**Background**

Laboratories join 1/8 inch fluoropolymer tubing to threaded ports on chromatographs, solvent lines and reagent dispensers. Many joints still need the tube's end flared with a heated tool, which is slow and often leaks. We want a flangeless ferrule that seals a plain, square-cut tube in the user's existing port, under the user's existing nut. It is sold loose in bags as a consumable.

**Goals**

- Seal 34 bar of liquid at room temperature.
- Work from 0 to 80 °C under pressure; retightening is acceptable.
- Seal and grip with finger tightening alone, 0.35 to 0.45 N·m on the nut.
- Go onto the tube by hand.
- Sell ex works for under 0.10 US dollars.

**Constraints**

- Volume: 500,000 a year.
- Tube: 3.175 mm outside diameter, up to 3.28 mm at the largest. Its end sits on the port's floor.
- Port: 1/4-28 UNF, flat floor 6.4 to 8.5 mm down, thread minor diameter at least 5.36 mm. The central passage is narrower than the tube.
- Nut: 1/4-28, tube hole up to 3.3 mm, opening into a conical seat at 45° to the axis. At least one full turn of its thread must engage in the shallowest port.
- Wetted surfaces must bear water, ethanol, acetonitrile, dilute acids and bleach.
- Loose ferrules must survive a 121 °C autoclave.
- The maker is a small precision plastics shop. In solvent-resistant resins its presses need a general wall of about 0.8 mm to fill. It has one lathe free for one shift, about 1,800 hours a year.

---

**Two seals from one turn of the nut**

The liquid can escape between ferrule and floor, or between ferrule and tube. One finger-tight nut must close both.

- Thrust from the nut is T/(K·d), with d = 6.35 mm and K from 0.2 to 0.3 for thread friction. The low end is 0.35/(0.3 × 0.00635) ≈ 180 N, and the high end 0.45/(0.2 × 0.00635) ≈ 350 N.
- Pressure pushes the tube out with 3.4 MPa × π/4 × 3.175² ≈ 27 N.

The ferrule must therefore close on the tube at 180 N, and still seal after 350 N.

**How to grip a plain tube**

| Layout | For | Against |
|---|---|---|
| Sleeve with an elastomer ring | Seals at low thrust | A second piece to buy and fit within 0.10 dollars, and a second wetted material to qualify |
| Plastic sleeve with a metal lock ring | Strongest grip | A second piece and its assembly, for only 27 N of push |
| One plastic sleeve with a thin nose | One piece, nothing to assemble | Grip depends on the nose yielding |

I choose the single sleeve. Its flat foot seals on the floor, and the nut's seat squeezes its nose onto the tube. The bore runs right through, so the tube's end can sit level with the sealing face.

**A nose that gives way at 180 N**

A blunt end matching the nut's 45° seat would keep almost the full wall at the throat, about 10.3 mm². In a plastic that yields at 23 MPa, that needs 10.3 × 23 ≈ 237 N. A lightly tightened joint would seal on the floor and hardly grip the tube.

A slender cone, 10° from the axis, leaves 0.46 mm of wall at the throat and 0.2 mm at the rim. The throat's section is π(2.06² − 1.60²) ≈ 5.3 mm², which yields at about 122 N. Being much slimmer than the seat, the cone first touches the nut with its rim, where it bends most easily.

The nose is 3.8 mm across, so it lands on the seat about 0.2 mm a side outside the 3.3 mm tube hole. The mouth is 3.4 mm and must close by 0.11 mm a side to reach a nominal tube. Half a turn of the nut advances 0.45 mm, and a 45° seat can turn that into ample inward travel.

**Which plastic**

| Material | Verdict |
|---|---|
| Polypropylene | Cheap and fills thin walls, but bleach attacks it under stress |
| PTFE | Bears every liquid, but cannot be injection moulded and creeps badly |
| PEEK | Yields near 95 MPa: even the 2.3 mm² rim needs about 215 N, more than the low thrust |
| ETFE | Bears the liquids, can be moulded, and yields near 23 MPa |

ETFE it is, coloured yellow in the melt. A ferrule weighs 0.07 g, so a year's finished pieces hold only 35 kg of resin. Resin price matters less than machine time.

**The foot and the band**

The sealing ring runs from 3.37 to 4.7 mm diameter, an area of 8.4 mm². At 180 N it carries 21 MPa, six times the liquid's pressure. That margin is there to be spent on creep and heat.

The band above it is 4.9 mm in diameter and 1.9 mm high, with a wall of about 0.8 mm. It carries the thrust and gives fingers a hold. It clears the port's thread by (5.36 − 4.9)/2 = 0.23 mm a side.

Length is 4.9 mm. In a 6.4 mm port that leaves 1.5 mm above the nose, or 1.65 turns at 0.907 mm a turn.

**A bore for tubes that vary**

The throat is 3.2 mm, which gives a nominal tube 0.025 mm of play on diameter. From there the bore opens by 0.5° a side to 3.27 mm at the foot, so its narrowest place is near the nose, where the grip is. The mouth narrows over 0.9 mm and leads in a 3.28 mm tube, which must then be pushed through. I estimate 10 to 20 N for that, still to be tested.

**A 0.2 mm rim from a press that needs 0.8 mm**

| Route | Result |
|---|---|
| Turn from rod | Drilling, boring, facing, coning and parting off take perhaps 30 s each: over 4,000 hours a year |
| Mould to the final shape | The nose is far below the wall this shop can fill |
| Mould with stock on the nose, then cut the lead-in and skim the cone | About 6 s each for the cone: 500,000 × 6 s ≈ 830 hours, plus the lead-in |

The third route fits the lathe's 1,800 hours if the lead-in's cut takes no more than about 7 s. The moulding carries the band's outside on up to the rim, and one turning tool removes up to 0.5 mm a side. The mouth is moulded at the throat's 3.2 mm, so that the wall there can fill. The lead-in is cut before the cone, because boring under so thin a nose risks breaking or burring it. The rest of the bore and the sealing face stay as moulded.

| Piece | Count | Material | Process |
|---|---|---|---|
| Ferrule | 1 | ETFE, yellow | Injection moulded, lead-in and cone then turned |

**What the mould asks of the shape**

- The core pin leaves through the foot and the cavity leaves over the nose. They meet at the mouth, where the lead-in's cut must take off any flash. The bore's taper and the band's 0.5° draft follow those two directions.
- A stripper plate forms the whole sealing face and pushes the piece off its pin. Its joints fall in the 0.05 mm bevel at the bore and the 0.1 mm radius at the foot, so no flash line crosses the sealing face.
- The gate sits low on the band, 0.6 mm wide and 0.5 mm high. Melt runs from the thick end to the nose, and no scar touches a sealing surface.
- The gate is trimmed to 0.05 mm proud, with 0.15 mm as the limit. At that limit its corners reach √(2.60² + 0.30²) = 2.62 mm radius, against 2.68 mm in the port.

**Bought parts and assembly**

Only resin, colour and bags are bought. The factory washes, gauges and bags the ferrules. The user:

1. cuts the tube square;
2. slides on the nut, thread toward the cut;
3. slides on the ferrule, cone toward the nut, until its foot is level with the tube's end;
4. keeps the tube level and pushes both to the port's floor;
5. tightens by hand, then tugs the tube.

**Check against the brief**

| Target | Verdict |
|---|---|
| 34 bar at room temperature | To be tested. Face pressure is six times the liquid's at 180 N; at a friction of 0.2 the nose grips with up to 36 N, against 27 N. If friction on the seat is also 0.2 and all of it resists the nose's closing, that falls to 0.2 × 180 × 0.8/1.2 = 24 N, which is too little, and bending the nose in takes more. If the tube slips in trials, the buyer must be asked for a higher least torque |
| 0 to 80 °C under pressure | To be tested. Heat relaxes the preload, so users must retighten |
| Finger tightening only | To be tested. The throat yields at about 122 N, below the least thrust |
| Onto the tube by hand | Met for nominal tube with the throat as drawn: 3.2 − 3.175 = 0.025 mm of play. The throat's moulding tolerance must still be set; to be tested at 3.28 mm |
| Clears the port's thread | Met as made: 0.23 mm a side, 0.06 mm at the largest gate trace. To be tested at 350 N, where the band yields and may swell |
| One full turn in the shallowest port | Met: 1.65 turns |
| Liquids | Met by the choice of ETFE; the ferrule has no glue, metal or coating. Its yellow colourant is to be tested |
| 121 °C autoclave, loose | To be tested; the resin's unloaded limit is about 150 °C |
| General wall of 0.8 mm in the press | Met: 0.81 mm or more along the body, and (4.81 − 3.2)/2 ≈ 0.8 mm at the mouth. A trial shot must show that it fills |
| 500,000 a year on one lathe shift | To be tested. The estimated 6 s cut takes 830 of the 1,800 hours, which leaves about 7 s a piece for cutting the lead-in, not yet timed |
| Under 0.10 dollars | Not costed. One piece and moulding serve it, but the lead-in's cut adds cost: at 6 + 7 = 13 s a piece, a lathe at 0.10 × 3600/13 ≈ 28 dollars an hour would take the whole price |

Weak spots, still open:

- At 350 N the band carries 350/10.4 ≈ 34 MPa, above yield. The whole ferrule takes a set, so it is a single-use piece. A thicker band is no cure: 350/23 ≈ 15.2 mm² would need about 5.5 mm outside, more than the port's 5.36 mm. If the set makes it leak or stick, the resin must change or the buyer be asked for a lower top torque.
- Grip depends partly on the user's nut and tube, so the trials must span those the brief allows.
- Before tightening, the ferrule can drop off a nominal tube that points down. A throat under 3.175 mm would hold it but make a 3.28 mm tube harder to push through; that size must be settled before the mould is cut.
- Turning after moulding is unusual at this volume. If a trial shot fills the thin rim, the stock and the cone's cut can go. The lead-in's cut can go too only if a pin from the nose side forms the mouth and leaves no flash at the throat.

Open points:

- The model that follows shows the finished ferrule. The same section also draws the moulding for the mould maker, 4.81 mm across at the rim with a 3.2 mm mouth. The lead-in's cut must still be timed and costed before the mould is released.

design.py (build123d, millimetres) builds the pieces and their assembly, and ends with product, the parts list, where each made piece names the folder of its shop programs. Its other words: bodies: what moves as one, the first standing still; order: each copy with the way it comes from, and how far; part_of: the larger machine; yearly: how many are made in a year; spec: the ratings, loads, sizes and flows of such a product.

FILE: design.py
"""Flangeless ferrule: seals 1/8 inch tubing on the flat floor of a 1/4-28 port."""
from math import radians, tan

from build123d import *


BORE_D = 3.2  # at the throat, a snug slip fit on 1/8 inch OD tubing; open right through
BASE_D = 4.9  # under the 5.2 that a 1/4-28 UNF flat-bottom port takes
NOSE_D = 3.8  # bears in the cone of a 1/4-28 flangeless nut, which closes it on the tube
MOUTH_D = 3.4
LENGTH = 4.9
BAND_H = 1.9
LEAD_IN = 0.9  # depth over which the mouth narrows to the throat
DRAFT = 0.5  # degrees, on the band, and in the bore from throat to sealing face
RIM_R = 0.08
SHOULDER_R = 0.5
FOOT_R = 0.1  # keeps the parting line off the sealing face
BORE_BREAK = 0.05  # keeps the core pin's joint off the flat sealing face
GATE_W, GATE_H, GATE_R, GATE_DRAFT = 0.6, 0.5, 0.2, 10
GATE_PROUD = 0.05  # as trimmed; 0.15 at most, which clears the port's 5.36 minor diameter

THROAT_Z = LENGTH - LEAD_IN
SHOULDER_D = BASE_D - 2 * BAND_H * tan(radians(DRAFT))
MOULDED_D = BASE_D - 2 * LENGTH * tan(radians(DRAFT))  # outside at the rim, before the cone is turned
FOOT_BORE_D = BORE_D + 2 * (THROAT_Z - BORE_BREAK) * tan(radians(DRAFT))


def make_ferrule(turned=True):
    """The finished ferrule or, with turned=False, the moulding that goes to the lathe."""
    if turned:
        nose = [(SHOULDER_D / 2, BAND_H), (NOSE_D / 2, LENGTH), (MOUTH_D / 2, LENGTH)]
    else:
        nose = [(MOULDED_D / 2, LENGTH), (BORE_D / 2, LENGTH)]
    with BuildPart() as ferrule:
        with BuildSketch(Plane.XZ) as wall:
            Polygon(
                (FOOT_BORE_D / 2, BORE_BREAK),
                (FOOT_BORE_D / 2 + BORE_BREAK, 0),
                (BASE_D / 2, 0),
                *nose,
                (BORE_D / 2, THROAT_Z),
                align=None,
            )
            if turned:
                fillet(wall.vertices().group_by(Axis.Y)[-1], RIM_R)
                fillet(wall.vertices().sort_by_distance((SHOULDER_D / 2, BAND_H))[0], SHOULDER_R)
            fillet(wall.vertices().sort_by_distance((BASE_D / 2, 0))[0], FOOT_R)
        revolve(axis=Axis.Z)
        # The trimmed gate stands on the parting line, low on the band
        with BuildSketch(Plane.YZ.offset(BASE_D / 2 + GATE_PROUD)) as gate:
            with Locations((0, FOOT_R + GATE_H / 2)):
                Trapezoid(GATE_W, GATE_H, 90 - GATE_DRAFT)
            fillet(gate.vertices().group_by(Axis.Y)[-1], GATE_R)
        extrude(until=Until.PREVIOUS)
    return ferrule.part


if __name__ == "__main__":
    assembly = Compound(children=[
        Location((0, 0, 0)) * make_ferrule(),  # Ferrule-1
    ])

TUBE_D = 3.175
PORT_DEPTH = 8  # 1/4-28 flat-bottom port
RUN_IN, TIGHT = 4 * 360, 4.5 * 360  # degrees of the nut in that port: on the nose, and tight
THRUST = 350  # newtons from the nut at its highest torque; the ferrule takes a set and is used once
RATED_BAR = 34  # at room temperature
WEIGHT, FRICTION = 0.0007, 0.2  # newtons; ETFE on fluoropolymer tubing
ON_BAND = [0, -BASE_D / 2, BAND_H / 2]
ON_NOSE = [NOSE_D / 2 - RIM_R, 0, LENGTH]

product = {
    "name": "Flangeless ferrule for 1/8 inch OD tubing",
    "yearly": 500000,
    "pieces": {"Ferrule": {"folder": "ferrule", "material": "ETFE", "finish": "#f5b918 plastic"}},
    "bodies": {"ferrule": ["Ferrule-1"]},
    "order": [{"put": ["Ferrule-1"]}],
    "part_of": "1/4-28 flat-bottom tube fitting",
    "spec": {
        "size": [BASE_D + GATE_PROUD, BASE_D, LENGTH],
        "grams": 0.07,
        "mates": [["Ferrule-1", "flat floor of a 1/4-28 port"], ["Ferrule-1", "1/8 inch OD tubing"],
                  ["Ferrule-1", "cone of a flangeless nut"]],
        "wetted": ["Ferrule-1"],
        "meets": ["water", "ethanol", "acetonitrile", "acid", "bleach", "autoclave"],
        "range_c": [0, 121],  # 121 only in the autoclave, with no line pressure; about 80 in service
        "bar": RATED_BAR,
        # From rim to sealing face the bore must pass the user's tube, in which the liquid runs
        "flows": [{"of": "water", "bar": RATED_BAR, "in": [0, 0, LENGTH - RIM_R], "out": [0, 0, BORE_BREAK], "bore": TUBE_D}],
        # The nut's cone presses all round the rim, inward as well as down
        "loads": [{"on": "Ferrule-1", "newtons": THRUST, "way": [0, 0, -1], "at": ON_NOSE}],
        "acts": [
            {"act": "lift", "mate": "bench", "from": 0, "to": 30, "grip": "Ferrule-1", "at": ON_BAND,
             "by": ["weight"], "curve": [[0, WEIGHT], [30, WEIGHT]], "source": "worked"},
            # Only light friction holds the ferrule yet, so the tube is kept level until it is in the port
            {"act": "slide onto the level tube, nose first", "mate": "1/8 inch OD tubing", "from": 0, "to": LENGTH,
             "grip": "Ferrule-1", "at": ON_BAND, "by": ["its own weight rubbing on the tube"],
             "curve": [[0, 0], [LEAD_IN, FRICTION * WEIGHT], [LENGTH, FRICTION * WEIGHT]], "source": "worked"},
            # In the next three the hand grips the user's tube or nut, never the ferrule
            {"act": "push the level tube to the port's floor", "mate": "1/4-28 port", "from": 0, "to": PORT_DEPTH,
             "by": ["tube's end and sealing face on the port's floor"],
             "curve": [[0, 0], [PORT_DEPTH - 0.1, 0.1], [PORT_DEPTH, 3]], "source": "estimated"},
            {"act": "fitting nut tighten", "mate": "1/4-28 flangeless nut", "from": 0, "to": TIGHT,
             "by": ["thread friction", "nut's cone closing the nose on the tube"],
             "curve": [[0, 10], [RUN_IN, 10], [(RUN_IN + TIGHT) / 2, 130], [TIGHT, 400]], "source": "peak: 3 to 4 in lb, for another make"},
            {"act": "fitting nut undo", "mate": "1/4-28 flangeless nut", "from": TIGHT, "to": 0,
             "by": ["thread friction", "preload left in the nose"],
             "curve": [[TIGHT, 250], [(RUN_IN + TIGHT) / 2, 30], [RUN_IN, 10], [0, 10]], "source": "estimated"},
            {"act": "pull the used ferrule off the tube", "mate": "1/8 inch OD tubing", "from": LENGTH, "to": 0,
             "grip": "Ferrule-1", "at": ON_BAND, "by": ["nose set into its dent in the tube"],
             "curve": [[LENGTH, 0], [THROAT_Z, 5], [LEAD_IN, 2], [0, 0]], "source": "estimated"},
        ],
    },
}
